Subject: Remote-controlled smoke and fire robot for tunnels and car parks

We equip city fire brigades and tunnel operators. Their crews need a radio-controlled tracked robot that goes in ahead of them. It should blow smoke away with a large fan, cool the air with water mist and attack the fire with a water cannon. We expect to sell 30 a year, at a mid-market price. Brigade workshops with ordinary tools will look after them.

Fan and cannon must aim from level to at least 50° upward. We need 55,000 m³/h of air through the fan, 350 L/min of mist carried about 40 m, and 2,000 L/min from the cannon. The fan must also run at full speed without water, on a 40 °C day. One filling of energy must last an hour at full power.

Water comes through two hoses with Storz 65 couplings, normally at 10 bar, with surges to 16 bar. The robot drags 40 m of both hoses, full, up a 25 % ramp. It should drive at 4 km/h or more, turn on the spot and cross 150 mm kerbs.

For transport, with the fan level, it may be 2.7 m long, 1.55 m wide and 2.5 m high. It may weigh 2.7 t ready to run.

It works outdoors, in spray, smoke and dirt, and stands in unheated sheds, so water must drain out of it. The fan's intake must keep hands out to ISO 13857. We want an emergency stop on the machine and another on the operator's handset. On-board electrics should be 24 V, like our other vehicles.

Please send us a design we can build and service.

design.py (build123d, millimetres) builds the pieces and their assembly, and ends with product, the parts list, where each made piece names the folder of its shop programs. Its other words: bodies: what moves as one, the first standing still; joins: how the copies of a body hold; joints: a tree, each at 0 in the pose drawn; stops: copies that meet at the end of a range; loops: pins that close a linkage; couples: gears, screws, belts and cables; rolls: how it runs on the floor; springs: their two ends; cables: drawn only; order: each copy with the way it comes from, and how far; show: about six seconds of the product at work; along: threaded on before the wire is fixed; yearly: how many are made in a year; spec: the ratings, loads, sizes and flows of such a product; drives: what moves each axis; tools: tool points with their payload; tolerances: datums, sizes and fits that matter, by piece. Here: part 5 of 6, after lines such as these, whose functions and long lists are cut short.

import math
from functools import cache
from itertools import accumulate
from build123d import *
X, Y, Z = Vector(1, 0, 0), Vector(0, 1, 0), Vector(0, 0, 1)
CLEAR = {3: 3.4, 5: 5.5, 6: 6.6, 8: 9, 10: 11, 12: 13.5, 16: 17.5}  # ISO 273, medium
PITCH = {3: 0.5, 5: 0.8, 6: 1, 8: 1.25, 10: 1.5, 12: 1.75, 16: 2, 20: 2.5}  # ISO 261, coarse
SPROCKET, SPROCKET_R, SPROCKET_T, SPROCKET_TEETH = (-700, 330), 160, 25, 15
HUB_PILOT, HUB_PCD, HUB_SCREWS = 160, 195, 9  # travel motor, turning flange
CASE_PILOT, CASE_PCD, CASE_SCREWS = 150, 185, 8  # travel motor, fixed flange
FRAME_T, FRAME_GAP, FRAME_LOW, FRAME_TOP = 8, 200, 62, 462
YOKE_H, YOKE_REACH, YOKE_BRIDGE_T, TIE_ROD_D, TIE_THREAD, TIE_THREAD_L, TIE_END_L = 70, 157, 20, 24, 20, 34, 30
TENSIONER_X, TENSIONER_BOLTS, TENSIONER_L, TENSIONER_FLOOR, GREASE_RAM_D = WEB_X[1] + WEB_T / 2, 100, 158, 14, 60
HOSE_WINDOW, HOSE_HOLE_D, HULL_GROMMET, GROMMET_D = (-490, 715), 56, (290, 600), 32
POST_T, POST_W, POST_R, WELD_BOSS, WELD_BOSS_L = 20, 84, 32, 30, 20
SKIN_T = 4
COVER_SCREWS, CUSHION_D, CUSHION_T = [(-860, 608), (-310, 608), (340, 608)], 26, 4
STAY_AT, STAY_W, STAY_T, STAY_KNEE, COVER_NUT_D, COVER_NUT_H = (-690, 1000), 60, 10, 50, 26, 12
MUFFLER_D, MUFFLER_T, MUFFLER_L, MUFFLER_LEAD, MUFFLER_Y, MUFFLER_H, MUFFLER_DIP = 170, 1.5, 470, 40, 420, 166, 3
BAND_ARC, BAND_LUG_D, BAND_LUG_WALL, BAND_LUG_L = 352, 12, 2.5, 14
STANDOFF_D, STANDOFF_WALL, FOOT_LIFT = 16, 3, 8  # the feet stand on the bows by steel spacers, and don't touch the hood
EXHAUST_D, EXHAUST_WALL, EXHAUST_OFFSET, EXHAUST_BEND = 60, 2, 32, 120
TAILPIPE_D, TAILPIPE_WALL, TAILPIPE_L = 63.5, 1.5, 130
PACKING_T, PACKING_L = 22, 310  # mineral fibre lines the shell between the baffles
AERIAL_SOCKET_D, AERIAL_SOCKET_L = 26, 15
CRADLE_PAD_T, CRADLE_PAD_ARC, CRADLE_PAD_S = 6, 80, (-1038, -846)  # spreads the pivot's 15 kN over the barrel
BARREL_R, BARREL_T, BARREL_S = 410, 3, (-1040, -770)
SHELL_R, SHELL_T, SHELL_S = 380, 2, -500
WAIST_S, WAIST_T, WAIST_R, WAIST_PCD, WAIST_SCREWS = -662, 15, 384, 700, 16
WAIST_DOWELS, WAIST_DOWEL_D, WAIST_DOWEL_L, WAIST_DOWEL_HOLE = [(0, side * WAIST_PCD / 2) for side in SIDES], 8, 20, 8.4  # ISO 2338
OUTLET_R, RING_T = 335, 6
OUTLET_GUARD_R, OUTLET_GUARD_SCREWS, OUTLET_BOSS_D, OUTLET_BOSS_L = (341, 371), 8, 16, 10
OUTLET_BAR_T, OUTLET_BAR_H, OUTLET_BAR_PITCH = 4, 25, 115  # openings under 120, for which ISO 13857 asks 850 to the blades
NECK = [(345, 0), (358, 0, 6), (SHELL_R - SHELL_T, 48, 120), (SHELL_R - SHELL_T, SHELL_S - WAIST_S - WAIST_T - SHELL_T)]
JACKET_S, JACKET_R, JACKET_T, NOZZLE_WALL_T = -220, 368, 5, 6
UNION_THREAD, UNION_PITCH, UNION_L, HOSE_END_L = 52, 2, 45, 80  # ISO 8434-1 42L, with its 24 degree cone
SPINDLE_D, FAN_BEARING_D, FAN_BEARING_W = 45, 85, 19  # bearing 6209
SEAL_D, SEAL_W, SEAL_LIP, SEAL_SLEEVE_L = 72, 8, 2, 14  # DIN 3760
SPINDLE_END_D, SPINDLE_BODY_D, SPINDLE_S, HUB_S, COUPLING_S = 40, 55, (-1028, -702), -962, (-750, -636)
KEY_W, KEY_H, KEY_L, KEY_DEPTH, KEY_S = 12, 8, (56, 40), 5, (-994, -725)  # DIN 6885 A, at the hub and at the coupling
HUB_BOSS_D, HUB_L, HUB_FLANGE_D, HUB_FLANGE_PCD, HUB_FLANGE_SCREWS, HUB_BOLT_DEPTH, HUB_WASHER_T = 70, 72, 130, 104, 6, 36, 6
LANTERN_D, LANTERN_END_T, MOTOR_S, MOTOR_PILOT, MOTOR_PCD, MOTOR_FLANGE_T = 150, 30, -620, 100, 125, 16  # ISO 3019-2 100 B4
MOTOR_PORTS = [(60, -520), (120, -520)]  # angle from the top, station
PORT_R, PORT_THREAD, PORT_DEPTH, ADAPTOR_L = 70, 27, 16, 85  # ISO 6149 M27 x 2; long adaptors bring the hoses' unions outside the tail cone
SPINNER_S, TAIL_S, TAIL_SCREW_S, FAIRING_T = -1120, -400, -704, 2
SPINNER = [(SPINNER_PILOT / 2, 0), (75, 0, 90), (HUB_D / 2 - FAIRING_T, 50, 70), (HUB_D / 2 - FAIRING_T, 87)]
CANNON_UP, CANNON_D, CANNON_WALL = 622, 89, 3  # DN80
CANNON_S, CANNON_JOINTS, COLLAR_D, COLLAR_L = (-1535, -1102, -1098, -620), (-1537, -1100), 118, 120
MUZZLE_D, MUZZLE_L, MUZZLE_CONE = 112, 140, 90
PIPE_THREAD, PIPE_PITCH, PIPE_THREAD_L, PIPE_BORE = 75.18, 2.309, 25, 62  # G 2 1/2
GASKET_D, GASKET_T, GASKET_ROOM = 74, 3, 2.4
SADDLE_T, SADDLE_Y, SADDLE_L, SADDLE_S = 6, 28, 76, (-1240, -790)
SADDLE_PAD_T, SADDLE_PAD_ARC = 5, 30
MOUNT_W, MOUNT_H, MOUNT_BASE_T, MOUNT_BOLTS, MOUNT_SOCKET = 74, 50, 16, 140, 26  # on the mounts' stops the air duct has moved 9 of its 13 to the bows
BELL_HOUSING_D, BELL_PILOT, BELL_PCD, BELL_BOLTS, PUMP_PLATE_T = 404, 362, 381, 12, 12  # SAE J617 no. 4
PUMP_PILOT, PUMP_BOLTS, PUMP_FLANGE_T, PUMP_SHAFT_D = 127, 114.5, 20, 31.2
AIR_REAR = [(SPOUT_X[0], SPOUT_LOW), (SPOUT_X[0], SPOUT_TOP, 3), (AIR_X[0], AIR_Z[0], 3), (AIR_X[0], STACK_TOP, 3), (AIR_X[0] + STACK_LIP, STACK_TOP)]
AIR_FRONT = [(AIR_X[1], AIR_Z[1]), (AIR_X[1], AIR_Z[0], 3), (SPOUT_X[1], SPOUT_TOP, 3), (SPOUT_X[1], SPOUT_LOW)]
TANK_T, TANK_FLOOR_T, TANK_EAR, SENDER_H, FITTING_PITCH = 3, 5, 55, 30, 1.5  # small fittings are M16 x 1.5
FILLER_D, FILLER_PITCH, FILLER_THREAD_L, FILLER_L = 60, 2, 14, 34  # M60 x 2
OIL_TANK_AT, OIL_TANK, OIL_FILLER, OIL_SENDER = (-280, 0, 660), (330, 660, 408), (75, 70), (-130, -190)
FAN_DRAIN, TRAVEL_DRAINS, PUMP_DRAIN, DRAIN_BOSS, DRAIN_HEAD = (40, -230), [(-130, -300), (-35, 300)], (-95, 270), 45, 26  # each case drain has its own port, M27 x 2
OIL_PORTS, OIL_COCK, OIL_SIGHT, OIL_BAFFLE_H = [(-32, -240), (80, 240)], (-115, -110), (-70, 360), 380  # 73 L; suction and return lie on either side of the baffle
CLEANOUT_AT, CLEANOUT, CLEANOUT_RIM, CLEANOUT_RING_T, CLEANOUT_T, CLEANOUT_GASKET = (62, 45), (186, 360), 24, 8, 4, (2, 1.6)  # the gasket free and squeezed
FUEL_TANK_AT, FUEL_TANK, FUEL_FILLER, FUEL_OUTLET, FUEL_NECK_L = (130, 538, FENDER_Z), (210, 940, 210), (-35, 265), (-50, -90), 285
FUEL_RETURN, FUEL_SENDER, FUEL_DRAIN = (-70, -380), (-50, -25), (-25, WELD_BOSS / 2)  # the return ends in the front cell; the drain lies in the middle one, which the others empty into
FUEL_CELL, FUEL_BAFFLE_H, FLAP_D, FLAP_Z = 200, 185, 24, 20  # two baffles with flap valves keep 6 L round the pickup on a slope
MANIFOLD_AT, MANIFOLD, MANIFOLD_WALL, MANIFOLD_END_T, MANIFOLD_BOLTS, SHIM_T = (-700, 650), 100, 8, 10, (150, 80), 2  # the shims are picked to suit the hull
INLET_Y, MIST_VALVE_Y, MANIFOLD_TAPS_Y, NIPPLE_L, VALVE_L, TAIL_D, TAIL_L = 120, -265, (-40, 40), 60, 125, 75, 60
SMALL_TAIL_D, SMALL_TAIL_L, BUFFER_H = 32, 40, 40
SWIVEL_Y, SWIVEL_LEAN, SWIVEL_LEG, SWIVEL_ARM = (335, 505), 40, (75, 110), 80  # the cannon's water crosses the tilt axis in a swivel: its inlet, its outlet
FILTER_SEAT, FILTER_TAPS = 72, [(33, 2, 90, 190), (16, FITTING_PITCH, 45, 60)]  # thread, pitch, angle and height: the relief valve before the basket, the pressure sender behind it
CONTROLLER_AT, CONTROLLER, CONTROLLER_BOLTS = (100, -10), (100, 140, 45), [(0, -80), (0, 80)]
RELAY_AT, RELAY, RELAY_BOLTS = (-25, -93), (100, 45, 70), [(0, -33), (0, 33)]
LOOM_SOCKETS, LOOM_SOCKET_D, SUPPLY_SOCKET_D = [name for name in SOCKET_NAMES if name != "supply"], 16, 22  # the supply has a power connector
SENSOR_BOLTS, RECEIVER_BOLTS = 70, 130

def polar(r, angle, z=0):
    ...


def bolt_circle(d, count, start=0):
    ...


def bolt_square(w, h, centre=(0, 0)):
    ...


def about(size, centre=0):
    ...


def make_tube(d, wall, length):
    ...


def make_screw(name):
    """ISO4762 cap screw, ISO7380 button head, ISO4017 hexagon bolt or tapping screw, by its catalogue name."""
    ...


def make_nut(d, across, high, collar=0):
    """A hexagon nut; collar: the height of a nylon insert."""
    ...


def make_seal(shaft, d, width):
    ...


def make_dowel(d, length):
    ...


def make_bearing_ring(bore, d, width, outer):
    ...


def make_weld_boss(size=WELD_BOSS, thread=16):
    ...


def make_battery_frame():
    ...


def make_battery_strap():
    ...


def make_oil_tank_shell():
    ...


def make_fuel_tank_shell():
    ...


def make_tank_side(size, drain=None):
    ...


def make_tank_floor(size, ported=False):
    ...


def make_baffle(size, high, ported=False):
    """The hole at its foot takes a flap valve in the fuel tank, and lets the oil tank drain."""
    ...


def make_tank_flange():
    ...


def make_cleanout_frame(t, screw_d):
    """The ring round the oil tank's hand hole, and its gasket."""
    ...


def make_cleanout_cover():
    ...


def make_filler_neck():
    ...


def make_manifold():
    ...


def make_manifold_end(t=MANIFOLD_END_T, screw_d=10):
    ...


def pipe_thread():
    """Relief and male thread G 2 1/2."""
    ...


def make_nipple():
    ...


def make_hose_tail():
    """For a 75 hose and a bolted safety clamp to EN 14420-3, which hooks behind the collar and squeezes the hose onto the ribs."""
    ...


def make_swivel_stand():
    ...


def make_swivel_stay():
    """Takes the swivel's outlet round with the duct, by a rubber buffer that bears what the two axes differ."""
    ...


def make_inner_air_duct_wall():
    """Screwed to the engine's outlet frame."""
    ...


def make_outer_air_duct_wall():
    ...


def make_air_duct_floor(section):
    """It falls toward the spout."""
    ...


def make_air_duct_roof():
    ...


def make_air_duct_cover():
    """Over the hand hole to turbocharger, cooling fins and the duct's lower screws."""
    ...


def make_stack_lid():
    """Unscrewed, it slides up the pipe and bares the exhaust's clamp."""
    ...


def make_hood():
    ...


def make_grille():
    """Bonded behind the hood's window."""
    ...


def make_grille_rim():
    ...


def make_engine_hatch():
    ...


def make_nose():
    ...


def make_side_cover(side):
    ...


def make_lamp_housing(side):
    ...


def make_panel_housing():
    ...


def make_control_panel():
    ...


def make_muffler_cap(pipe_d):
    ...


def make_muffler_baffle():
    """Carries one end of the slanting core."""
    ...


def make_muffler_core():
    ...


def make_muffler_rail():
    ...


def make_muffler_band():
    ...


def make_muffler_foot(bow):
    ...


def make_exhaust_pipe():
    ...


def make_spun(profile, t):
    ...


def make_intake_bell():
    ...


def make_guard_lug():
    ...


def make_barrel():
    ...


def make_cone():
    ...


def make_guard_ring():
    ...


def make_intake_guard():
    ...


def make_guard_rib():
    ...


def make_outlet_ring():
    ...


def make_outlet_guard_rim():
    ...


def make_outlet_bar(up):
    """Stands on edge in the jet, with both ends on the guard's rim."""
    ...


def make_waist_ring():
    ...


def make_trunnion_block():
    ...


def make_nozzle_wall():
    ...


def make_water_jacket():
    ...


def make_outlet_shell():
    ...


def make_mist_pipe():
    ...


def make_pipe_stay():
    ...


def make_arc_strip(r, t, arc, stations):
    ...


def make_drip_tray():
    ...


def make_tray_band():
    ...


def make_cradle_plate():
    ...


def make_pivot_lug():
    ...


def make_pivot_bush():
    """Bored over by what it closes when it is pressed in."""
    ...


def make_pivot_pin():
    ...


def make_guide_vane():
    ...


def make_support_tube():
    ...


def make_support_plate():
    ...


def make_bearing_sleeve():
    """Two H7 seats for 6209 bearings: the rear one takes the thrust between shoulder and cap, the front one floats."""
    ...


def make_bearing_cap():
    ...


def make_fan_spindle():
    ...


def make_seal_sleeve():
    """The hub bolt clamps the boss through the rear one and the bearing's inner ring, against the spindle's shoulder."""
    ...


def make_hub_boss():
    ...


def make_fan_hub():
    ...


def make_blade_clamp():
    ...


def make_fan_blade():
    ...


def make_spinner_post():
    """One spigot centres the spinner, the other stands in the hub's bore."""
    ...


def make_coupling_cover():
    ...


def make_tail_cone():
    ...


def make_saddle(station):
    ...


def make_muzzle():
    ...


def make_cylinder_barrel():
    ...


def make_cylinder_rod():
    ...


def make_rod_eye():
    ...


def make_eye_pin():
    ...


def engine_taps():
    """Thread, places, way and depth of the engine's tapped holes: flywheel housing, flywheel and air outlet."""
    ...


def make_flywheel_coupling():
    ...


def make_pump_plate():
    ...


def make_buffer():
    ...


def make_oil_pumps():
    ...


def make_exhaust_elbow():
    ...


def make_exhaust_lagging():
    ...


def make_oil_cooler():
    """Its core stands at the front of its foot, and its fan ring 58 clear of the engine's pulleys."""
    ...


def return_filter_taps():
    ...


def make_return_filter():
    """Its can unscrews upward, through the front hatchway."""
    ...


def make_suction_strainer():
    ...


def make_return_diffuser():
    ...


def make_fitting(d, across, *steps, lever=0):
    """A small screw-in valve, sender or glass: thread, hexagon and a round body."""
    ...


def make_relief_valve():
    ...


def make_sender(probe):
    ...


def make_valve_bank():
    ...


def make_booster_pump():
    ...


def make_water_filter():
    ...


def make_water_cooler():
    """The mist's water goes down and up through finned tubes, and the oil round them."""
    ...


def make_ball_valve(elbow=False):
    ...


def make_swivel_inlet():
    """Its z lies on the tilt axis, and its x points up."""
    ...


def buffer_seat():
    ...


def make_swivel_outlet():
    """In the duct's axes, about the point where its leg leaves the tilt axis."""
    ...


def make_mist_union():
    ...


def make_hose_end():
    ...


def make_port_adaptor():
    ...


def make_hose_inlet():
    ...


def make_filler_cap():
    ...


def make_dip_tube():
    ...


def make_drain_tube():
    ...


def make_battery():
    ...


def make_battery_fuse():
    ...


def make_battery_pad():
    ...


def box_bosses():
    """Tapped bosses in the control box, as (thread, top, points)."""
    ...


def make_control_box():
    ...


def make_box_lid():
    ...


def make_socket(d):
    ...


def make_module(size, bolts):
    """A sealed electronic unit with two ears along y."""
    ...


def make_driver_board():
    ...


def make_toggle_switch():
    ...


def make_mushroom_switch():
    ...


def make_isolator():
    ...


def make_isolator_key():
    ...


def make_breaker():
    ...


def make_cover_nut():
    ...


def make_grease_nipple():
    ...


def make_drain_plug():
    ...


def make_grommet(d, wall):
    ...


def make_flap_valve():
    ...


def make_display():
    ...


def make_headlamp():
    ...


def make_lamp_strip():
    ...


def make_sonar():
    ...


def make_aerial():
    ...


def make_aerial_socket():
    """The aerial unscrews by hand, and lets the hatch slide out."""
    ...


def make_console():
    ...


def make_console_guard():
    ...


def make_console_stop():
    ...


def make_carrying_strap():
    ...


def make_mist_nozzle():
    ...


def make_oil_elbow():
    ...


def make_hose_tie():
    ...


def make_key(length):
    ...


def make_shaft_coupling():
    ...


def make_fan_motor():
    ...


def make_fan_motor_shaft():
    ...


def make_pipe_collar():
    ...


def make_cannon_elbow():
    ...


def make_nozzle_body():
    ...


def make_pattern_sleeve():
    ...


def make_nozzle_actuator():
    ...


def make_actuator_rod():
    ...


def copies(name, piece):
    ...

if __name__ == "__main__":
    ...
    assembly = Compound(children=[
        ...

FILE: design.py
        *copies("Flywheel coupling", make_flywheel_coupling()),  # Flywheel coupling
        *copies("Flywheel screw", make_screw("ISO4762 M10x25")),  # Flywheel screw, thread lock
        *copies("Pump plate", make_pump_plate()),  # Pump plate
        *copies("Pump plate screw", make_screw("ISO4762 M10x30")),  # Pump plate screw
        *copies("Oil pumps", make_oil_pumps()),  # Oil pumps
        *copies("Pump screw", make_screw("ISO4762 M12x40")),  # Pump screw
        *copies("Exhaust elbow", make_exhaust_elbow()),  # Exhaust elbow
        *copies("Inner air duct wall", make_inner_air_duct_wall()),  # Inner air duct wall
        *copies("Outer air duct wall", make_outer_air_duct_wall()),  # Outer air duct wall
        *copies("Rear air duct floor", make_air_duct_floor(AIR_REAR)),  # Rear air duct floor
        *copies("Front air duct floor", make_air_duct_floor(AIR_FRONT)),  # Front air duct floor
        *copies("Air duct roof", make_air_duct_roof()),  # Air duct roof
        *copies("Air duct cover", make_air_duct_cover()),  # Air duct cover
        *copies("Stack lid", make_stack_lid()),  # Stack lid
        *copies("Weld nut", make_nut(6, 11, 5)),  # Weld nut
        *copies("Air cover screw", make_screw("ISO7380 M6x10")),  # Air cover screw
        *copies("Air duct screw", make_screw("ISO4762 M8x16")),  # Air duct screw, thread lock
        *copies("Oil cooler", make_oil_cooler()),  # Oil cooler
        *copies("Cooler screw", make_screw("ISO4762 M12x30")),  # Cooler screw
        *copies("Return filter", make_return_filter()),  # Return filter
        *copies("Return filter screw", make_screw("ISO4762 M8x20")),  # Return filter screw
        *copies("Valve bank", make_valve_bank()),  # Valve bank
        *copies("Booster pump", make_booster_pump()),  # Booster pump
        *copies("Water filter", make_water_filter()),  # Water filter
        *copies("Water cooler", make_water_cooler()),  # Water cooler
        *copies("Drain valve", make_fitting(16, 22, (16, 3))),  # Drain valve
        *copies("Mist relief valve", make_relief_valve()),  # Mist relief valve
        *copies("Pressure sender", make_fitting(16, 22, (20, 35))),  # Pressure sender
        *copies("Foot screw", make_screw("ISO4762 M8x20")),  # Foot screw
        *copies("Oil tank floor", make_tank_floor(OIL_TANK, ported=True)),  # Oil tank floor
        *copies("Oil tank shell", make_oil_tank_shell()),  # Oil tank shell
        *copies("Oil tank side", make_tank_side(OIL_TANK)),  # Oil tank side
        *copies("Filler neck", make_filler_neck()),  # Filler neck
        *copies("Oil tank baffle", make_baffle(OIL_TANK, OIL_BAFFLE_H, ported=True)),  # Oil tank baffle
        *copies("Tank flange", make_tank_flange()),  # Tank flange
        *copies("Tank boss", make_weld_boss()),  # Tank boss
        *copies("Drain boss", make_weld_boss(DRAIN_BOSS, PORT_THREAD)),  # Drain boss
        *copies("Drain tube", make_drain_tube()),  # Drain tube
        *copies("Oil temperature sender", make_sender(60)),  # Oil temperature sender
        *copies("Suction strainer", make_suction_strainer()),  # Suction strainer
        *copies("Return diffuser", make_return_diffuser()),  # Return diffuser
        *copies("Tank flange screw", make_screw("ISO4762 M8x20")),  # Tank flange screw
        *copies("Sight glass", make_fitting(16, 22, (16, 3))),  # Sight glass
        *copies("Drain cock", make_fitting(16, 22, (22, 22), (13, 22), lever=40)),  # Drain cock
        *copies("Clean-out ring", make_cleanout_frame(CLEANOUT_RING_T, 6)),  # Clean-out ring
        *copies("Clean-out gasket", make_cleanout_frame(CLEANOUT_GASKET[0], CLEAR[6])),  # Clean-out gasket
        *copies("Clean-out cover", make_cleanout_cover()),  # Clean-out cover
        *copies("Clean-out screw", make_screw("ISO7380 M6x12")),  # Clean-out screw
        *copies("Fuel tank floor", make_tank_floor(FUEL_TANK)),  # Fuel tank floor
        *copies("Fuel tank shell", make_fuel_tank_shell()),  # Fuel tank shell
        *copies("Fuel tank side", make_tank_side(FUEL_TANK)),  # Fuel tank side
        *copies("Outer fuel tank side", make_tank_side(FUEL_TANK, FUEL_DRAIN)),  # Outer fuel tank side
        *copies("Fuel tank neck", make_tube(FILLER_D, 4, FUEL_NECK_L)),  # Fuel tank neck
        *copies("Fuel tank baffle", make_baffle(FUEL_TANK, FUEL_BAFFLE_H)),  # Fuel tank baffle
        *copies("Flap valve", make_flap_valve()),  # Flap valve
        *copies("Dip tube", make_dip_tube()),  # Dip tube
        *copies("Fuel level sender", make_sender(220)),  # Fuel level sender
        *copies("Fuel drain valve", make_fitting(16, 22)),  # Fuel drain valve
        *copies("Filler cap", make_filler_cap()),  # Filler cap
        *copies("Tank screw", make_screw("ISO4762 M8x16")),  # Tank screw, thread lock
        *copies("Manifold", make_manifold()),  # Manifold
        *copies("Manifold end", make_manifold_end()),  # Manifold end
        *copies("Manifold shim", make_manifold_end(SHIM_T, CLEAR[10])),  # Manifold shim
        *copies("Manifold screw", make_screw("ISO4762 M10x20")),  # Manifold screw, thread lock
        *copies("Nipple", make_nipple()),  # Nipple
        *copies("Pipe gasket", make_tube(GASKET_D, (GASKET_D - PIPE_BORE) / 2, GASKET_T)),  # Pipe gasket
        *copies("Hose inlet", make_hose_inlet()),  # Hose inlet
        *copies("Ball valve", make_ball_valve()),  # Ball valve
        *copies("Mist valve", make_ball_valve(elbow=True)),  # Mist valve
        *copies("Thermal relief valve", make_fitting(16, 22, (20, 30))),  # Thermal relief valve
        *copies("Hose tail", make_hose_tail()),  # Hose tail
        *copies("Swivel stand", make_swivel_stand()),  # Swivel stand
        *copies("Swivel inlet", make_swivel_inlet()),  # Swivel inlet
        *copies("Swivel screw", make_screw("ISO4762 M10x20")),  # Swivel screw, thread lock
        *copies("Swivel outlet", make_swivel_outlet()),  # Swivel outlet
        *copies("Swivel buffer", make_buffer()),  # Swivel buffer
        *copies("Swivel stay", make_swivel_stay()),  # Swivel stay
        *copies("Buffer screw", make_screw("ISO4762 M12x25")),  # Buffer screw, thread lock
        *copies("Battery", make_battery()),  # Battery
        *copies("Battery strap", make_battery_strap()),  # Battery strap
        *copies("Battery pad", make_battery_pad()),  # Battery pad
        *copies("Battery frame", make_battery_frame()),  # Battery frame
        *copies("Battery screw", make_screw("ISO4762 M8x20")),  # Battery screw
        *copies("Battery fuse", make_battery_fuse()),  # Battery fuse
        *copies("Earth screw", make_screw("ISO4762 M8x10")),  # Earth screw, thread lock
        *copies("Isolator", make_isolator()),  # Isolator
        *copies("Isolator key", make_isolator_key()),  # Isolator key
        *copies("Circuit breaker", make_breaker()),  # Circuit breaker
        *copies("Control box", make_control_box()),  # Control box
        *copies("Box lid", make_box_lid()),  # Box lid
        *copies("Box screw", make_screw("ISO4762 M8x10")),  # Box screw, thread lock
        *copies("Lid screw", make_screw("ISO4762 M6x12")),  # Lid screw
        *copies("Loom socket", make_socket(LOOM_SOCKET_D)),  # Loom socket
        *copies("Supply socket", make_socket(SUPPLY_SOCKET_D)),  # Supply socket
        *copies("Back nut", make_nut(16, 19, 4)),  # Back nut
        *copies("Driver board", make_driver_board()),  # Driver board
        *copies("Board screw", make_screw("ISO4762 M3x8")),  # Board screw
        *copies("Controller", make_module(CONTROLLER, 2 * CONTROLLER_BOLTS[1][1])),  # Controller
        *copies("Safety relay", make_module(RELAY, 2 * RELAY_BOLTS[1][1])),  # Safety relay
        *copies("Radio receiver", make_module((80, 100, 40), RECEIVER_BOLTS)),  # Radio receiver
        *copies("Junction box", make_module((50, 50, 30), SENSOR_BOLTS)),  # Junction box
        *copies("Body inclinometer", make_module((24, 50, 20), SENSOR_BOLTS)),  # Body inclinometer
        *copies("Tilt encoder", make_module((24, 50, 20), SENSOR_BOLTS)),  # Tilt encoder
        *copies("Module screw", make_screw("ISO4762 M6x12")),  # Module screw
        *copies("Obstacle sensor", make_sonar()),  # Obstacle sensor
        *copies("Sensor nut", make_nut(18, 24, 4)),  # Sensor nut
        *copies("Hood", make_hood()),  # Hood
        *copies("Grille", make_grille()),  # Grille
        *copies("Grille rim", make_grille_rim()),  # Grille rim
        *copies("Aerial", make_aerial()),  # Aerial
        *copies("Aerial socket", make_aerial_socket()),  # Aerial socket
        *copies("Engine hatch", make_engine_hatch()),  # Engine hatch
        *copies("Hood screw", make_screw("ISO7380 M8x16")),  # Hood screw, thread lock
        *copies("Nose", make_nose()),  # Nose
        *copies("Right side cover", make_side_cover(-1)),  # Right side cover
        *copies("Left side cover", make_side_cover(1)),  # Left side cover
        *copies("Cushion washer", make_tube(CUSHION_D, (CUSHION_D - 8) / 2, CUSHION_T)),  # Cushion washer
        *copies("Side cover screw", make_screw("ISO7380 M8x16")),  # Side cover screw, thread lock
        *copies("Cover nut", make_cover_nut()),  # Cover nut
        *copies("Stay screw", make_screw("ISO7380 M8x20")),  # Stay screw, thread lock
        *copies("Nose screw", make_screw("ISO7380 M8x20")),  # Nose screw, thread lock
        *copies("Right lamp housing", make_lamp_housing(-1)),  # Right lamp housing
        *copies("Left lamp housing", make_lamp_housing(1)),  # Left lamp housing
        *copies("Headlamp", make_headlamp()),  # Headlamp
        *copies("Lamp strip", make_lamp_strip()),  # Lamp strip
        *copies("Panel housing", make_panel_housing()),  # Panel housing
        *copies("Control panel", make_control_panel()),  # Control panel
        *copies("Panel screw", make_screw("TAPPING 2.9x9.5")),  # Panel screw
        *copies("Toggle switch", make_toggle_switch()),  # Toggle switch
        *copies("Toggle nut", make_nut(12, 17, 3)),  # Toggle nut
        *copies("Emergency stop button", make_mushroom_switch()),  # Emergency stop button
        *copies("Switch nut", make_nut(22, 28, 5)),  # Switch nut

        *copies("Display", make_display()),  # Display
        *copies("Muffler shell", make_tube(MUFFLER_D, MUFFLER_T, MUFFLER_L)),  # Muffler shell
        *copies("Rear muffler cap", make_muffler_cap(EXHAUST_D)),  # Rear muffler cap
        *copies("Front muffler cap", make_muffler_cap(TAILPIPE_D)),  # Front muffler cap
        *copies("Muffler baffle", make_muffler_baffle()),  # Muffler baffle
        *copies("Muffler core", make_muffler_core()),  # Muffler core
        *copies("Muffler rail", make_muffler_rail()),  # Muffler rail
        *copies("Muffler packing", make_tube(MUFFLER_D - 2 * MUFFLER_T, PACKING_T, PACKING_L)),  # Muffler packing
        *copies("Muffler band", make_muffler_band()),  # Muffler band
        *copies("Band lug", make_tube(BAND_LUG_D, BAND_LUG_WALL, BAND_LUG_L)),  # Band lug
        *copies("Band screw", make_screw("ISO4762 M6x50")),  # Band screw
        *copies("Band nut", make_nut(6, 10, 5.2)),  # Band nut
        *copies("Rear muffler foot", make_muffler_foot(1)),  # Rear muffler foot
        *copies("Front muffler foot", make_muffler_foot(2)),  # Front muffler foot
        *copies("Foot spacer", make_tube(STANDOFF_D, STANDOFF_WALL, SKIN_T + FOOT_LIFT)),  # Foot spacer
        *copies("Muffler screw", make_screw("ISO7380 M8x25")),  # Muffler screw, thread lock
        *copies("Exhaust pipe", make_exhaust_pipe()),  # Exhaust pipe
        *copies("Exhaust lagging", make_exhaust_lagging()),  # Exhaust lagging
        *copies("Tailpipe", make_tube(TAILPIPE_D, TAILPIPE_WALL, TAILPIPE_L)),  # Tailpipe
        *copies("Console", make_console()),  # Console
        *copies("Console guard", make_console_guard()),  # Console guard
        *copies("Console stop button", make_console_stop()),  # Console stop button
        *copies("Carrying strap", make_carrying_strap()),  # Carrying strap
        *copies("Barrel", make_barrel()),  # Barrel
        *copies("Intake bell", make_intake_bell()),  # Intake bell
        *copies("Cone", make_cone()),  # Cone
        *copies("Guard ring", make_guard_ring()),  # Guard ring
        *copies("Guard lug", make_guard_lug()),  # Guard lug
        *copies("Bell screw", make_screw("ISO7380 M6x12")),  # Bell screw, thread lock
        *copies("Intake guard", make_intake_guard()),  # Intake guard
        *copies("Guard rib", make_guard_rib()),  # Guard rib
        *copies("Guard screw", make_screw("ISO7380 M6x12")),  # Guard screw, thread lock
        *copies("Cradle plate", make_cradle_plate()),  # Cradle plate
        *copies("Cradle pad", make_arc_strip(BARREL_R, CRADLE_PAD_T, CRADLE_PAD_ARC, CRADLE_PAD_S)),  # Cradle pad
        *copies("Pivot lug", make_pivot_lug()),  # Pivot lug
        *copies("Pivot bush", make_pivot_bush()),  # Pivot bush
        *copies("Pivot pin", make_pivot_pin()),  # Pivot pin
        *copies("Grease nipple", make_grease_nipple()),  # Grease nipple
        *copies("Pivot pin screw", make_screw("ISO4762 M8x20")),  # Pivot pin screw
        *copies("Cylinder barrel", make_cylinder_barrel()),  # Cylinder barrel
        *copies("Cylinder rod", make_cylinder_rod()),  # Cylinder rod
        *copies("Rod eye", make_rod_eye()),  # Rod eye
        *copies("Eye pin", make_eye_pin()),  # Eye pin
        *copies("Waist ring", make_waist_ring()),  # Waist ring
        *copies("Waist dowel", make_dowel(WAIST_DOWEL_D, WAIST_DOWEL_L)),  # Waist dowel
        *copies("Waist screw", make_screw("ISO4762 M10x16")),  # Waist screw, thread lock
        *copies("Trunnion block", make_trunnion_block()),  # Trunnion block
        *copies("Neck", make_spun(NECK, SHELL_T)),  # Neck
        *copies("Outlet shell", make_outlet_shell()),  # Outlet shell
        *copies("Liner", make_tube(2 * (OUTLET_R + SHELL_T), SHELL_T, JACKET_S - RING_T - WAIST_S - WAIST_T)),  # Liner
        *copies("Jacket ring", make_tube(2 * JACKET_R - 6, JACKET_R - 3 - OUTLET_R, RING_T)),  # Jacket ring
        *copies("Nozzle wall", make_nozzle_wall()),  # Nozzle wall
        *copies("Water jacket", make_water_jacket()),  # Water jacket
        *copies("Outlet ring", make_outlet_ring()),  # Outlet ring
        *copies("Drain plug", make_drain_plug()),  # Drain plug
        *copies("Outlet guard boss", make_tube(OUTLET_BOSS_D, (OUTLET_BOSS_D - 6) / 2, OUTLET_BOSS_L)),  # Outlet guard boss
        *copies("Outlet guard rim", make_outlet_guard_rim()),  # Outlet guard rim
        *copies("Middle outlet bar", make_outlet_bar(0)),  # Middle outlet bar
        *copies("Inner outlet bar", make_outlet_bar(OUTLET_BAR_PITCH)),  # Inner outlet bar
        *copies("Outer outlet bar", make_outlet_bar(2 * OUTLET_BAR_PITCH)),  # Outer outlet bar
        *copies("Outlet guard screw", make_screw("ISO7380 M6x12")),  # Outlet guard screw, thread lock
        *copies("Mist nozzle", make_mist_nozzle()),  # Mist nozzle
        *copies("Mist pipe", make_mist_pipe()),  # Mist pipe
        *copies("Mist union", make_mist_union()),  # Mist union
        *copies("Mist hose end", make_hose_end()),  # Mist hose end
        *copies("Pipe stay", make_pipe_stay()),  # Pipe stay
        *copies("Drip tray", make_drip_tray()),  # Drip tray
        *copies("Tray band", make_tray_band()),  # Tray band
        *copies("Tray screw", make_screw("ISO7380 M6x8")),  # Tray screw, thread lock
        *copies("Oil elbow", make_oil_elbow()),  # Oil elbow
        *copies("Hose tie", make_hose_tie()),  # Hose tie
        *copies("Grommet", make_grommet(GROMMET_D, BARREL_T)),  # Grommet
        *copies("Guide vane", make_guide_vane()),  # Guide vane
        *copies("Support tube", make_support_tube()),  # Support tube
        *copies("Support plate", make_support_plate()),  # Support plate
        *copies("Support screw", make_screw("ISO4762 M10x25")),  # Support screw
        *copies("Bearing sleeve", make_bearing_sleeve()),  # Bearing sleeve
        *copies("Fan bearing outer", make_bearing_ring(SPINDLE_D, FAN_BEARING_D, FAN_BEARING_W, outer=True)),  # Fan bearing outer
        *copies("Fan bearing inner", make_bearing_ring(SPINDLE_D, FAN_BEARING_D, FAN_BEARING_W, outer=False)),  # Fan bearing inner
        *copies("Bearing cap", make_bearing_cap()),  # Bearing cap
        *copies("Shaft seal", make_seal(SPINDLE_BODY_D, SEAL_D, SEAL_W)),  # Shaft seal
        *copies("Bearing cap screw", make_screw("ISO4762 M6x20")),  # Bearing cap screw
        *copies("Fan spindle", make_fan_spindle()),  # Fan spindle
        *copies("Seal sleeve", make_seal_sleeve()),  # Seal sleeve
        *copies("Hub key", make_key(KEY_L[0])),  # Hub key
        *copies("Key", make_key(KEY_L[1])),  # Key
        *copies("Shaft coupling", make_shaft_coupling()),  # Shaft coupling
        *copies("Coupling cover", make_coupling_cover()),  # Coupling cover
        *copies("Fan motor", make_fan_motor()),  # Fan motor
        *copies("Fan motor shaft", make_fan_motor_shaft()),  # Fan motor shaft
        *copies("Fan motor screw", make_screw("ISO4762 M10x30")),  # Fan motor screw
        *copies("Port adaptor", make_port_adaptor()),  # Port adaptor
        *copies("Tail cone", make_tail_cone()),  # Tail cone
        *copies("Tail cone screw", make_screw("ISO7380 M6x10")),  # Tail cone screw, thread lock
        *copies("Fan hub", make_fan_hub()),  # Fan hub
        *copies("Hub boss", make_hub_boss()),  # Hub boss
        *copies("Hub screw", make_screw("ISO4762 M8x25")),  # Hub screw, thread lock
        *copies("Fan blade", make_fan_blade()),  # Fan blade
        *copies("Blade clamp", make_blade_clamp()),  # Blade clamp
        *copies("Blade screw", make_screw("ISO7380 M6x12")),  # Blade screw, thread lock
        *copies("Spinner post", make_spinner_post()),  # Spinner post
        *copies("Spinner", make_spun(SPINNER, FAIRING_T)),  # Spinner
        *copies("Hub washer", make_tube(40, 11.5, HUB_WASHER_T)),  # Hub washer
        *copies("Hub bolt", make_screw("ISO4762 M16x130")),  # Hub bolt, thread lock
        *copies("Saddle pad", make_arc_strip(BARREL_R, SADDLE_PAD_T, SADDLE_PAD_ARC, about(SADDLE_L + 10))),  # Saddle pad
        *copies("Rear saddle", make_saddle(SADDLE_S[0])),  # Rear saddle
        *copies("Front saddle", make_saddle(SADDLE_S[1])),  # Front saddle
        *copies("Rear cannon pipe", make_tube(CANNON_D, CANNON_WALL, CANNON_S[1] - CANNON_S[0])),  # Rear cannon pipe
        *copies("Front cannon pipe", make_tube(CANNON_D, CANNON_WALL, CANNON_S[3] - CANNON_S[2])),  # Front cannon pipe
        *copies("Muzzle", make_muzzle()),  # Muzzle
        *copies("Pipe collar", make_pipe_collar()),  # Pipe collar
        *copies("Cannon elbow", make_cannon_elbow()),  # Cannon elbow
        *copies("Nozzle body", make_nozzle_body()),  # Nozzle body
        *copies("Pattern sleeve", make_pattern_sleeve()),  # Pattern sleeve
        *copies("Nozzle actuator", make_nozzle_actuator()),  # Nozzle actuator
        *copies("Actuator rod", make_actuator_rod()),  # Actuator rod
    ])


# ---------------------------------------------------------------- Pieces
def made(folder, material, finish, threads=None, **more):
    return {"folder": folder, "material": material, "finish": finish, **({"threads": threads} if threads else {}), **more}


def bought(name, finish, grams, threads=None, **more):
    return {"bought": name, "finish": finish, "grams": grams, **({"threads": threads} if threads else {}), **more}


def male(d, length, pitch=None, top=0):
    return [{"male": True, "d": d, "pitch": pitch or PITCH[d], "from": (0, 0, top), "to": (0, 0, top - length)}]


def female(d, points, way, depth, pitch=None):
    return [{"male": False, "d": d, "pitch": pitch or PITCH[d], "from": p, "to": Vector(p) + way * depth} for p in points]


def pipe_male(top):
    return male(PIPE_THREAD, pipe_thread()[1][1], PIPE_PITCH, top)


def pipe_female():
    return female(PIPE_THREAD, [(0, 0, 0)], Z, PIPE_THREAD_L, PIPE_PITCH)


STEEL, S355, C45, ALLOY = "mild steel S235", "structural steel S355", "steel C45", "alloy steel 42CrMo4"
STAINLESS, ALUMINIUM, SKIN = "stainless steel 304", "aluminium 6061-T6", "PC V0"
RED, GREY, SLATE, DARK, BLACK, PALE = (f"#{rgb} paint" for rgb in ("d8321a", "555d66", "5c6680", "3a3836", "1c1c1e", "dcdcda"))
BRIGHT, ZINC, RED_PLASTIC = "stainless steel", "zinc steel", "#d8321a plastic"
A2 = {"material": STAINLESS, "finish": BRIGHT}  # screws in the wet duct and on the outside
TRAVEL_MOTOR = "hydraulic travel motor 18 cc 200 bar, two speeds, planetary hub 37:1, with disc brake, speed encoder and hand release for towing"
WHEEL_BEARING = "double-row ball bearing 3205-2RS C3"
TRACK_ADJUSTER = "grease cylinder 60 bore, 80 stroke, with check valve and bleed valve"
BATTERY_SWITCH = "battery isolator switch 24 V 250 A with key"
TILT_CYLINDER = "hydraulic cylinder 50 bore, 28 rod, 320 stroke, 160 bar, with load-holding valve and spherical bearings in both eyes"
FAN_MOTOR = "hydraulic piston motor 50 cc 250 bar, 50 kW, with speed encoder"
MONITOR_NOZZLE = "monitor nozzle 40 L/s, G 2 1/2, with linear actuator 24 V 20 W and potentiometer"
RADIO_CONSOLE = "radio remote control console with guard and strap"
BALL_VALVE = "ball valve DN65, G 2 1/2, with spring-return actuator 24 V 12 W and"
SWIVEL = "stainless ball-raced swivel joint DN65 with two elbows, PN 25"
FITTING = male(16, 12, FITTING_PITCH)
DRAIN_TAP = female(16, [(0, 0, 0)], Z, 16, FITTING_PITCH)

pieces = {
    "Track": bought("rubber track 250x72x57, steel cords and cores", "black rubber", 62000, material="rubber NR"),
    "Inner track plate": made("inner_track_plate", STEEL, BLACK),
    "Outer track plate": made("outer_track_plate", STEEL, BLACK),
    "Track web": made("track_web", STEEL, BLACK),
    "Spring web": made("spring_web", STEEL, BLACK),
    "Track pad": made("track_pad", STEEL, BLACK),
    "Motor pad": made("motor_pad", STEEL, BLACK),
    "Track frame dowel": {"bought": "ISO2338 12x32"},
    "Track frame bolt, thread lock": {"bought": "ISO4762 M16x30"},
    "Roller": made("roller", C45, BLACK),
    "Roller axle": made("roller_axle", C45, "steel"),
    "Wheel bearing outer": bought(WHEEL_BEARING, "steel", 125),
    "Wheel bearing inner": bought(WHEEL_BEARING, "steel", 55),
    "Bearing spacer": made("bearing_spacer", STAINLESS, BRIGHT),
    "Roller sleeve": made("roller_sleeve", STAINLESS, BRIGHT),
    "Roller distance tube": made("roller_distance_tube", S355, "steel"),
    "Wheel seal": bought("radial shaft seal DIN 3760 AS 32x52x7, with dust lip", "black rubber", 18, material="rubber NBR"),
    "Axle bolt, thread lock": {"bought": "ISO4017 M12x25"},
    "Axle washer": bought("large washer ISO 7093 for M12", ZINC, 22),
    "Idler hub": made("idler_hub", STEEL, BLACK),
    "Idler wheel": made("idler_wheel", S355, BLACK),
    "Idler axle": made("roller_axle", C45, "steel"),
    "Idler sleeve": made("idler_sleeve", STAINLESS, BRIGHT),
    "Idler distance tube": made("idler_distance_tube", S355, "steel"),
    "Yoke arm": made("yoke_arm", S355, BLACK),
    "Yoke bridge": made("yoke_bridge", S355, BLACK),
    "Tie rod": made("tie_rod", S355, BLACK, male(TIE_THREAD, TIE_THREAD_L, top=TIE_END_L)),
    "Tie rod nut": {"bought": "ISO7040 M20"},
    "Spring seat": made("spring_seat", S355, BLACK),
    "Recoil spring": made("recoil_spring", "spring steel", BLACK),
    "Grease cylinder": bought(TRACK_ADJUSTER, BLACK, 3900, female(12, [(0, y, 0) for y in about(TENSIONER_BOLTS)], Z, 20)),
    "Grease ram": bought(TRACK_ADJUSTER, "chrome", 2500),
    "Tensioner screw": {"bought": "ISO4762 M12x30"},
    "Travel motor case": bought(TRAVEL_MOTOR, BLACK, 22000, female(12, [(*p, -FRAME_GAP / 2) for p in bolt_circle(CASE_PCD, CASE_SCREWS)], Z, 18)),
    "Travel motor hub": bought(TRAVEL_MOTOR, BLACK, 13000, female(12, [(*p, -SPROCKET_T / 2) for p in bolt_circle(HUB_PCD, HUB_SCREWS)], -Z, 18)),
    "Travel motor screw, thread lock": {"bought": "ISO4762 M12x50"},
    "Sprocket": made("sprocket", "wear steel 450 HB", BLACK),
    "Sprocket screw, thread lock": {"bought": "ISO4762 M12x40"},
    "Cover stand-off": made("cover_stand_off", STEEL, SLATE),
    "Track cover": made("track_cover", STEEL, SLATE),
    "Track cover screw": {"bought": "ISO7380 M8x30", **A2},
    "Belly": made("belly", STEEL, BLACK),
    "Hull side": made("hull_side", STEEL, BLACK),
    "Hull grommet": bought("rubber grommet 32x26", "black rubber", 9, material="rubber NBR"),
    "Air chute": made("air_chute", STEEL, BLACK),
    "Overboard pipe": made("overboard_pipe", STEEL, BLACK),
    "Right fender": made("right_fender", STEEL, BLACK),
    "Left fender": made("left_fender", STEEL, BLACK),
    "Bearer": made("bearer", STEEL, BLACK),
    "Tank ledge": made("tank_ledge", STEEL, BLACK),
    "Pivot beam": made("pivot_beam", STEEL, BLACK),
    "Pivot stand": made("pivot_stand", STEEL, BLACK),
    "Cylinder post": made("cylinder_post", S355, BLACK),
    "Weld boss": made("weld_boss", STEEL, BLACK),
    "Cover stay": made("cover_stay", STEEL, BLACK),
    "Hood bow": made("hood_bow", STEEL, BLACK),
    "Bow screw": {"bought": "ISO4762 M8x16"},
    "Bumper face": made("bumper_face", STEEL, GREY),
    "Bumper deck": made("bumper_deck", STEEL, GREY),
    "Bumper back": made("bumper_back", STEEL, GREY),
    "Bumper arm": made("bumper_arm", STEEL, BLACK),
    "Rear bumper": made("rear_bumper", STEEL, BLACK),
    "Bumper cap": made("bumper_cap", STEEL, BLACK),
    "Towing eye": made("towing_eye", S355, BLACK),
    "Side nose tab": made("side_nose_tab", STEEL, GREY),
    "Front nose tab": made("front_nose_tab", STEEL, GREY),
    "Rear panel": made("rear_panel", STEEL, RED),
    "Rear panel screw, thread lock": {"bought": "ISO7380 M8x12"},
    "Engine mount": bought("captive flanged engine mount for 250 kg, 420 N/mm down and 1000 sideways, with stops at 3 and 2 mm, M16 socket", ZINC, 1600,
                           female(16, [(0, 0, MOUNT_H)], -Z, MOUNT_SOCKET) + female(12, [(0, y, 0) for y in about(MOUNT_BOLTS)], Z, MOUNT_BASE_T)),
    "Mount screw, thread lock": {"bought": "ISO4017 M12x40"},
    "Engine": bought("air-cooled six-cylinder turbo diesel 110 kW at 2300 rpm, SAE 4, with 24 V starter, alternator, fuel solenoid, CAN governor and senders", DARK, 485000,
                     [thread for tap in engine_taps() for thread in female(*tap)]),
    "Engine screw, thread lock": {"bought": "ISO4762 M16x35"},
    "Flywheel coupling": bought("torsional flywheel coupling SAE 10, 600 N m, hub splined 14T 12/24", DARK, 7500),
    "Flywheel screw, thread lock": {"bought": "ISO4762 M10x25"},
    "Pump plate": bought("pump mounting plate SAE 4 to SAE C", DARK, 14000, female(12, [(*p, 0) for p in bolt_square(PUMP_BOLTS, PUMP_BOLTS)], -Z, 2 * PUMP_PLATE_T)),
    "Pump plate screw": {"bought": "ISO4762 M10x30"},
    "Oil pumps": bought("triple hydraulic pump, 63 cc closed-circuit with 24 V displacement control, 13 cc charge pump, reliefs and flushing valve, + 28 + 22 cc, "
                        "SAE C, shaft splined 14T 12/24, with common inlet", DARK, 62000),
    "Pump screw": {"bought": "ISO4762 M12x40"},
    "Exhaust elbow": bought("flexible stainless exhaust elbow 60 with a band clamp at each end", BRIGHT, 1400),
    "Inner air duct wall": made("inner_air_duct_wall", STAINLESS, BRIGHT),
    "Outer air duct wall": made("outer_air_duct_wall", STAINLESS, BRIGHT),
    "Rear air duct floor": made("rear_air_duct_floor", STAINLESS, BRIGHT),
    "Front air duct floor": made("front_air_duct_floor", STAINLESS, BRIGHT),
    "Air duct roof": made("air_duct_roof", STAINLESS, BRIGHT),
    "Air duct cover": made("air_duct_cover", STAINLESS, BRIGHT),
    "Stack lid": made("stack_lid", STAINLESS, GREY),
    "Weld nut": bought("stainless weld nut DIN 929 M6", BRIGHT, 3, female(6, [(0, 0, 0)], Z, 5), material=STAINLESS),
    "Air cover screw": {"bought": "ISO7380 M6x10", **A2},
    "Air duct screw, thread lock": {"bought": "ISO4762 M8x16"},
    "Oil cooler": bought("oil cooler 510x390, 0.4 kW/K, with cold bypass and brushless fan 24 V 300 W", BLACK, 18000),
    "Cooler screw": {"bought": "ISO4762 M12x30"},
    "Return filter": bought("spin-on return filter 200 L/min, can 129x226, with bypass and hose tails 32", BLACK, 3200, female(8, return_filter_taps(), Y, 16)),
    "Return filter screw": {"bought": "ISO4762 M8x20"},
    "Valve bank": bought("proportional valve bank, four sections with port reliefs, and a range valve, coils 24 V", DARK, 26000),
    "Booster pump": bought("centrifugal booster pump 400 L/min, 6 bar rise, casing PN 25, hydraulically driven", RED, 30000, DRAIN_TAP),
    "Water filter": bought("stainless basket strainer DN40, PN 25, with screw lid and three tappings", BRIGHT, 12000,
                           DRAIN_TAP + [t for d, pitch, angle, z in FILTER_TAPS for t in female(d, [polar(FILTER_SEAT, angle, z)], polar(-1, angle), 16, pitch)]),
    "Water cooler": bought("two-pass shell-and-tube oil cooler, 0.5 kW/K at 30 L/min of oil, with 1 bar bypass; water side 400 L/min, PN 25", BLACK, 12000, DRAIN_TAP),
    "Drain valve": bought("automatic drain valve M16x1.5, PN 25, open under 0.3 bar", "brass", 45, FITTING),
    "Mist relief valve": bought("full-flow water relief valve M33x2, set to 17 bar, with outlet hose tail 32", "brass", 1000, male(33, 12, 2)),
    "Pressure sender": bought("pressure sender 25 bar, 24 V, M16x1.5", BRIGHT, 90, FITTING),
    "Foot screw": {"bought": "ISO4762 M8x20"},
    "Oil tank floor": made("oil_tank_floor", STEEL, BLACK),
    "Oil tank shell": made("oil_tank_shell", STEEL, BLACK),
    "Oil tank side": made("oil_tank_side", STEEL, BLACK),
    "Filler neck": made("filler_neck", STEEL, BLACK, male(FILLER_D, FILLER_THREAD_L, FILLER_PITCH, FILLER_L)),
    "Oil tank baffle": made("oil_tank_baffle", STEEL, "steel"),
    "Tank flange": made("tank_flange", STEEL, BLACK),
    "Tank boss": made("tank_boss", STEEL, BLACK),
    "Drain boss": made("drain_boss", STEEL, BLACK),
    "Drain tube": bought("tank fitting M27x2 with tube 22x1.5 and sealing ring", ZINC, 380, male(PORT_THREAD, PORT_DEPTH, 2)),
    "Oil temperature sender": bought("temperature sender -20 to 130 C, 24 V, 4-20 mA, M16x1.5", BRIGHT, 110, FITTING),
    "Suction strainer": bought("suction strainer 300 L/min with O-ring flange, shut-off valve and hose tail 75", ZINC, 5200),
    "Return diffuser": bought("return diffuser 300 L/min with O-ring flange, check valve and hose tail 32", ZINC, 2400),
    "Tank flange screw": {"bought": "ISO4762 M8x20"},
    "Sight glass": bought("oil level sight glass M16x1.5, with sealing ring", "aluminium", 20, FITTING),
    "Drain cock": bought("drain cock M16x1.5, PN 40, with hose tail", "brass", 130, FITTING),
    "Clean-out ring": made("cleanout_ring", STEEL, BLACK),
    "Clean-out gasket": made("cleanout_gasket", "rubber NBR", "black rubber"),
    "Clean-out cover": made("cleanout_cover", STEEL, BLACK),
    "Clean-out screw": {"bought": "ISO7380 M6x12"},
    "Fuel tank floor": made("fuel_tank_floor", STEEL, BLACK),
    "Fuel tank shell": made("fuel_tank_shell", STEEL, BLACK),
    "Fuel tank side": made("fuel_tank_side", STEEL, BLACK),
    "Outer fuel tank side": made("outer_fuel_tank_side", STEEL, BLACK),
    "Fuel tank neck": made("fuel_tank_neck", STEEL, BLACK),
    "Fuel tank baffle": made("fuel_tank_baffle", STEEL, "steel"),
    "Flap valve": bought("snap-in rubber flap valve 24 for fuel baffles", "black rubber", 6, material="rubber NBR"),
    "Dip tube": bought("tank fitting M16x1.5 with dip tube and sealing ring", ZINC, 200, male(16, 18, FITTING_PITCH)),
    "Fuel level sender": bought("capacitive fuel level sender, probe 220, 24 V, 4-20 mA, M16x1.5", BRIGHT, 160, FITTING),
    "Fuel drain valve": bought("flat drain valve M16x1.5, opened by screwing on its drain hose", "brass", 40, FITTING),
    "Filler cap": bought("vented screw filler cap M60x2 with gasket", BLACK, 180, female(FILLER_D, [(0, 0, 0)], -Z, FILLER_THREAD_L, FILLER_PITCH)),
    "Tank screw, thread lock": {"bought": "ISO4762 M8x16"},
    "Manifold": made("manifold", STAINLESS, BRIGHT),
    "Manifold end": made("manifold_end", STAINLESS, BRIGHT),
    "Manifold shim": made("manifold_shim", STAINLESS, BRIGHT),
    "Manifold screw, thread lock": {"bought": "ISO4762 M10x20"},
    "Nipple": made("nipple", STAINLESS, BRIGHT, pipe_male(NIPPLE_L)),
    "Pipe gasket": bought("flat gasket 74x62x3", "black rubber", 5, material="rubber EPDM"),
    "Hose inlet": bought("Storz 65 hose coupling with check valve, G 2 1/2", "aluminium", 2600, pipe_female()),
    "Ball valve": bought(f"{BALL_VALVE} hose tail", BRIGHT, 7500, pipe_female()),
    "Mist valve": bought(f"{BALL_VALVE} elbow hose tail", BRIGHT, 8800, pipe_female()),
    "Thermal relief valve": bought("water relief valve M16x1.5, set to 16 bar", "brass", 110, FITTING),
    "Hose tail": made("hose_tail", STAINLESS, BRIGHT),
    "Swivel stand": made("swivel_stand", STEEL, BLACK),
    "Swivel inlet": bought(SWIVEL, BRIGHT, 4500),
    "Swivel screw, thread lock": {"bought": "ISO4762 M10x20"},
    "Swivel outlet": bought(SWIVEL, BRIGHT, 2900, [{**thread, "male": True} for thread in female(PIPE_THREAD, [(SWIVEL_LEG[1], 0, 0)], X, PIPE_THREAD_L, PIPE_PITCH)]
                            + female(12, [buffer_seat()], -Z, 23)),
    "Swivel buffer": bought("bonded anti-vibration mount 70x40, M12 stud and socket", BLACK, 420, male(12, 20) + female(12, [(0, 0, BUFFER_H)], -Z, 20)),
    "Swivel stay": made("swivel_stay", STAINLESS, RED),
    "Buffer screw, thread lock": {"bought": "ISO4762 M12x25", **A2},
    "Battery": bought("lead-acid starter battery 12 V 60 Ah", "black plastic", 17000),
    "Battery strap": made("battery_strap", STEEL, BLACK),
    "Battery pad": bought("self-adhesive rubber strip 40x4", "black rubber", 90, material="rubber EPDM"),
    "Battery frame": made("battery_frame", STEEL, BLACK),
    "Battery screw": {"bought": "ISO4762 M8x20"},
    "Battery fuse": bought("battery terminal clamp with fuse 250 A", RED_PLASTIC, 160),
    "Earth screw, thread lock": {"bought": "ISO4762 M8x10"},
    "Isolator": bought(BATTERY_SWITCH, "black plastic", 260, male(22, 19, 1, 20)),
    "Isolator key": bought(BATTERY_SWITCH, RED_PLASTIC, 20),
    "Circuit breaker": bought("thermal circuit breaker 25 A, bush M12", "black plastic", 25, male(12, 10, 1, 10)),
    "Control box": bought("steel enclosure 340x300x130, IP66, with vent plug", BLACK, 4800, [t for d, top, points in box_bosses() for t in female(d, [(*p, top) for p in points], -Z, 10)]),
    "Box lid": bought("gasketed enclosure lid 340x300", BLACK, 1600),
    "Box screw, thread lock": {"bought": "ISO4762 M8x10"},
    "Lid screw": {"bought": "ISO4762 M6x12"},
    "Loom socket": bought("keyed bulkhead connector M16 with plug, IP67", "black plastic", 35, male(LOOM_SOCKET_D, 12, 1.5)),
    "Supply socket": bought("keyed two-pole bulkhead connector M22 with plug, 40 A, for 6 mm2, IP67", "black plastic", 70, male(SUPPLY_SOCKET_D, 12, 1)),
    "Back nut": bought("lock nut M16x1.5", ZINC, 4, female(16, [(0, 0, 0)], Z, 4, 1.5)),
    "Driver board": made("driver_board", "FR4", "green plastic"),
    "Board screw": {"bought": "ISO4762 M3x8"},
    "Controller": bought("programmable mobile controller 24 V, CANopen, PWM, with a separate supply for its power outputs", "aluminium", 700),
    "Safety relay": bought("two-channel safety relay 24 V, ISO 13849 PL e, three force-guided paths of 8 A and a signal contact", "yellow plastic", 330),
    "Radio receiver": bought("radio receiver 24 V, CANopen, with two safety contacts", "yellow plastic", 450),
    "Junction box": bought("sealed four-way plug block", "black plastic", 90),
    "Body inclinometer": bought("two-axis inclinometer, CANopen", "black plastic", 80),
    "Tilt encoder": bought("absolute tilt encoder, CANopen", "black plastic", 80),
    "Module screw": {"bought": "ISO4762 M6x12"},
    "Obstacle sensor": bought("ultrasonic sensor M18, 24 V", BRIGHT, 70, male(18, 40, 1)),
    "Sensor nut": bought("lock nut M18x1", BRIGHT, 8, female(18, [(0, 0, 0)], Z, 4, 1)),
    "Hood": made("hood", SKIN, GREY),
    "Grille": made("grille", SKIN, GREY),
    "Grille rim": bought("self-adhesive body trim strip 15 x 3, by the metre", GREY, 110, material="PVC"),
    "Aerial": bought("whip aerial 433 MHz, stud M16x1.5", BLACK, 60, male(16, 14, 1.5)),
    "Aerial socket": bought("coaxial aerial base M16x1.5 with bonding flange", BRIGHT, 25, female(16, [(0, 0, 0)], Z, AERIAL_SOCKET_L - 3, 1.5)),
    "Engine hatch": made("engine_hatch", "aluminium 5052-H32", GREY),
    "Hood screw, thread lock": {"bought": "ISO7380 M8x16"},
    "Nose": made("nose", SKIN, GREY),
    "Right side cover": made("right_side_cover", SKIN, RED, inside=BLACK),
    "Left side cover": made("left_side_cover", SKIN, RED, inside=BLACK),
    "Cushion washer": bought("rubber washer 8x26x4", "black rubber", 2, material="rubber EPDM"),
    "Side cover screw, thread lock": {"bought": "ISO7380 M8x16", **A2},
    "Cover nut": bought("bonding nut M8 on a perforated disc", BRIGHT, 18, female(8, [(0, 0, 0)], Z, COVER_NUT_H)),
    "Stay screw, thread lock": {"bought": "ISO7380 M8x20"},
    "Nose screw, thread lock": {"bought": "ISO7380 M8x20", **A2},
    "Right lamp housing": made("right_lamp_housing", "PA12", "black plastic"),
    "Left lamp housing": made("left_lamp_housing", "PA12", "black plastic"),
    "Headlamp": bought("sealed LED projector headlamp 70, 24 V 10 W", "chrome", 180, male(16, 24, 1.5)),
    "Lamp strip": bought("sealed self-adhesive LED strip lamp, nine lenses, 24 V 3 W", "chrome", 140, material="PC"),
    "Panel housing": made("panel_housing", "PA12", RED_PLASTIC),
    "Control panel": made("control_panel", "aluminium 5052-H32", PALE),
    "Panel screw": {"bought": "TAPPING 2.9x9.5"},
    "Toggle switch": bought("sealed toggle switch 24 V, bush M12", "black plastic", 25, male(12, 12, 1)),
    "Toggle nut": bought("panel nut M12x1", ZINC, 3, female(12, [(0, 0, 0)], Z, 3, 1)),
    "Emergency stop button": bought("emergency stop switch 22 mm, 24 V, latching, two break contacts", RED_PLASTIC, 70, male(22, 20, 1)),
    "Switch nut": bought("panel nut M22x1", ZINC, 10, female(22, [(0, 0, 0)], Z, 5, 1)),
    "Display": bought("engine display 24 V, CAN, with adhesive gasket", "#8a9494 plastic", 110),
    "Muffler shell": made("muffler_shell", STAINLESS, BRIGHT),
    "Rear muffler cap": made("rear_muffler_cap", STAINLESS, BRIGHT),
    "Front muffler cap": made("front_muffler_cap", STAINLESS, BRIGHT),
    "Muffler baffle": made("muffler_baffle", STAINLESS, BRIGHT),
    "Muffler core": made("muffler_core", STAINLESS, BRIGHT),
    "Muffler rail": made("muffler_rail", STAINLESS, BRIGHT),
    "Muffler packing": bought("preformed basalt wool sleeve in stainless mesh, 750 C", DARK, 520, material="glass"),
    "Muffler band": made("muffler_band", STAINLESS, BRIGHT),
    "Band lug": made("band_lug", STAINLESS, BRIGHT),
    "Band screw": {"bought": "ISO4762 M6x50", **A2},
    "Band nut": {"bought": "ISO4032 M6", **A2},
    "Rear muffler foot": made("rear_muffler_foot", STAINLESS, BRIGHT),
    "Front muffler foot": made("front_muffler_foot", STAINLESS, BRIGHT),
    "Foot spacer": made("foot_spacer", STAINLESS, BRIGHT),
    "Muffler screw, thread lock": {"bought": "ISO7380 M8x25"},
    "Exhaust pipe": made("exhaust_pipe", STAINLESS, BRIGHT),
    "Exhaust lagging": bought("silica exhaust wrap, tied with wire, 1000 C", "#8a8072 fabric", 500, material="fabric"),
    "Tailpipe": made("tailpipe", STAINLESS, BRIGHT),
    "Console": bought(RADIO_CONSOLE, "black plastic", 1600),
    "Console guard": bought(RADIO_CONSOLE, "#27406e plastic", 400),
    "Console stop button": bought(RADIO_CONSOLE, RED_PLASTIC, 20),
    "Carrying strap": bought(RADIO_CONSOLE, "black fabric", 70, material="fabric"),
    "Barrel": made("barrel", STAINLESS, RED),
    "Intake bell": made("intake_bell", STAINLESS, RED),
    "Cone": made("cone", STAINLESS, RED),
    "Guard ring": made("guard_ring", STAINLESS, RED),
    "Guard lug": made("guard_lug", STAINLESS, RED),
    "Bell screw, thread lock": {"bought": "ISO7380 M6x12", **A2},
    "Intake guard": made("intake_guard", STAINLESS, BRIGHT),
    "Guard rib": made("guard_rib", STAINLESS, BRIGHT),
    "Guard screw, thread lock": {"bought": "ISO7380 M6x12", **A2},
    "Cradle plate": made("cradle_plate", STAINLESS, RED),
    "Cradle pad": made("cradle_pad", STAINLESS, RED),
    "Pivot lug": made("pivot_lug", STAINLESS, RED),
    "Pivot bush": made("pivot_bush", "phosphor bronze", "bronze"),
    "Pivot pin": made("pivot_pin", ALLOY, ZINC),
    "Grease nipple": bought("grease nipple DIN 71412 A M6", ZINC, 3, male(6, 6)),
    "Pivot pin screw": {"bought": "ISO4762 M8x20"},
    "Cylinder barrel": bought(TILT_CYLINDER, RED, 5200),
    "Cylinder rod": bought(TILT_CYLINDER, "chrome", 2600),
    "Rod eye": bought(TILT_CYLINDER, RED, 500),
    "Eye pin": bought("shoulder screw ISO 7379 20x50, M16, thread lock", RED, 230, male(16, 22, top=-POST_T)),
    "Waist ring": made("waist_ring", STAINLESS, RED),
    "Waist dowel": {"bought": "ISO2338 8x20", **A2},
    "Waist screw, thread lock": {"bought": "ISO4762 M10x16", **A2},
    "Trunnion block": made("trunnion_block", STAINLESS, RED),
    "Neck": made("neck", STAINLESS, RED),
    "Outlet shell": made("outlet_shell", STAINLESS, RED),
    "Liner": made("liner", STAINLESS, BLACK),
    "Jacket ring": made("jacket_ring", STAINLESS, DARK),
    "Nozzle wall": made("nozzle_wall", STAINLESS, DARK),
    "Water jacket": made("water_jacket", STAINLESS, BRIGHT),
    "Outlet ring": made("outlet_ring", STAINLESS, DARK),
    "Drain plug": bought("stainless screw plug M10x1 with captive seal", "blackened steel", 8, male(10, 8, 1)),
    "Outlet guard boss": made("outlet_guard_boss", STAINLESS, DARK),
    "Outlet guard rim": made("outlet_guard_rim", STAINLESS, BRIGHT),
    "Middle outlet bar": made("middle_outlet_bar", STAINLESS, BRIGHT),
    "Inner outlet bar": made("inner_outlet_bar", STAINLESS, BRIGHT),
    "Outer outlet bar": made("outer_outlet_bar", STAINLESS, BRIGHT),
    "Outlet guard screw, thread lock": {"bought": "ISO7380 M6x12", **A2},
    "Mist nozzle": bought("stainless mist nozzle M10x1, 1.3 L/min at 16 bar", "blackened steel", 16, male(10, 7, 1)),
    "Mist pipe": made("mist_pipe", STAINLESS, RED),
    "Mist union": bought("weld-on union 42L, M52x2", BRIGHT, 320, male(UNION_THREAD, 16, UNION_PITCH, UNION_L), material=STAINLESS),
    "Mist hose end": bought("crimped hose end DN32 with O-ring cone and swivel nut M52x2", BRIGHT, 750, female(UNION_THREAD, [(0, 0, 0)], Z, 16, UNION_PITCH)),
    "Pipe stay": made("pipe_stay", STAINLESS, RED),
    "Drip tray": made("drip_tray", STAINLESS, RED),
    "Tray band": made("tray_band", STAINLESS, RED),
    "Tray screw, thread lock": {"bought": "ISO7380 M6x8", **A2},
    "Oil elbow": bought("weld-in bulkhead elbow 24", BRIGHT, 280, material=STAINLESS),
    "Hose tie": bought("cable tie 9 wide, UV-proof", "black plastic", 4, material="PA6", flexible=True),
    "Grommet": bought("rubber grommet 32x26 for 3 mm sheet", "black rubber", 6, material="rubber NBR"),
    "Guide vane": made("guide_vane", STAINLESS, DARK),
    "Support tube": made("support_tube", STAINLESS, DARK),
    "Support plate": made("support_plate", STAINLESS, BRIGHT),
    "Support screw": {"bought": "ISO4762 M10x25", **A2},
    "Bearing sleeve": made("bearing_sleeve", ALUMINIUM, "aluminium"),
    "Fan bearing outer": bought("stainless ball bearing S6209-2RS", BRIGHT, 290),
    "Fan bearing inner": bought("stainless ball bearing S6209-2RS", BRIGHT, 130),
    "Bearing cap": made("bearing_cap", STAINLESS, BRIGHT),
    "Shaft seal": bought("radial shaft seal DIN 3760 55x72x8", "black rubber", 25, material="rubber NBR"),
    "Bearing cap screw": {"bought": "ISO4762 M6x20", **A2},
    "Fan spindle": made("fan_spindle", STAINLESS, BRIGHT),
    "Seal sleeve": made("seal_sleeve", STAINLESS, BRIGHT),
    "Hub key": bought("parallel key DIN 6885 A 12x8x56", "steel", 40),
    "Key": bought("parallel key DIN 6885 A 12x8x40", "steel", 28),
    "Shaft coupling": bought("jaw coupling size 38 with keyed clamp hubs 40 and 25", "aluminium", 1100),
    "Coupling cover": made("coupling_cover", ALUMINIUM, "aluminium"),
    "Fan motor": bought(FAN_MOTOR, DARK, 15000, [t for angle, s in MOTOR_PORTS for t in female(PORT_THREAD, [polar(PORT_R, angle, s - MOTOR_S)], polar(-1, angle), PORT_DEPTH + 3, 2)]),
    "Fan motor shaft": bought(FAN_MOTOR, "steel", 480),
    "Fan motor screw": {"bought": "ISO4762 M10x30", **A2},
    "Port adaptor": bought("long stainless stud adaptor M27x2 to 20S, 400 bar", BRIGHT, 380, male(PORT_THREAD, PORT_DEPTH, 2)),
    "Tail cone": made("tail_cone", "aluminium 5052-H32", BLACK),
    "Tail cone screw, thread lock": {"bought": "ISO7380 M6x10", **A2},
    "Fan hub": made("fan_hub", ALUMINIUM, "aluminium"),
    "Hub boss": made("hub_boss", STAINLESS, BRIGHT),
    "Hub screw, thread lock": {"bought": "ISO4762 M8x25", **A2},
    "Fan blade": made("fan_blade", "PA6-GF30", "black plastic"),
    "Blade clamp": made("blade_clamp", ALUMINIUM, "aluminium"),
    "Blade screw, thread lock": {"bought": "ISO7380 M6x12", **A2},
    "Spinner post": made("spinner_post", ALUMINIUM, "aluminium"),
    "Spinner": made("spinner", "aluminium 5052-H32", "aluminium"),
    "Hub washer": bought("heavy stainless washer DIN 7349 for M16", BRIGHT, 48),
    "Hub bolt, thread lock": {"bought": "ISO4762 M16x130", **A2},
    "Saddle pad": made("saddle_pad", STAINLESS, RED),
    "Rear saddle": made("rear_saddle", STAINLESS, RED),
    "Front saddle": made("front_saddle", STAINLESS, RED),
    "Rear cannon pipe": made("rear_cannon_pipe", STAINLESS, RED),
    "Front cannon pipe": made("front_cannon_pipe", STAINLESS, RED),
    "Muzzle": made("muzzle", STAINLESS, RED, pipe_male(MUZZLE_L + PIPE_THREAD_L)),
    "Pipe collar": bought("grip pipe clamp coupling DN80, 16 bar", BRIGHT, 1900),
    "Cannon elbow": bought("stainless elbow DN80 with crimped hose tail", RED, 1400),
    "Nozzle body": bought(MONITOR_NOZZLE, "aluminium", 4200, pipe_female()),
    "Pattern sleeve": bought(MONITOR_NOZZLE, "aluminium", 1500),
    "Nozzle actuator": bought(MONITOR_NOZZLE, DARK, 900),
    "Actuator rod": bought(MONITOR_NOZZLE, "chrome", 200),
}
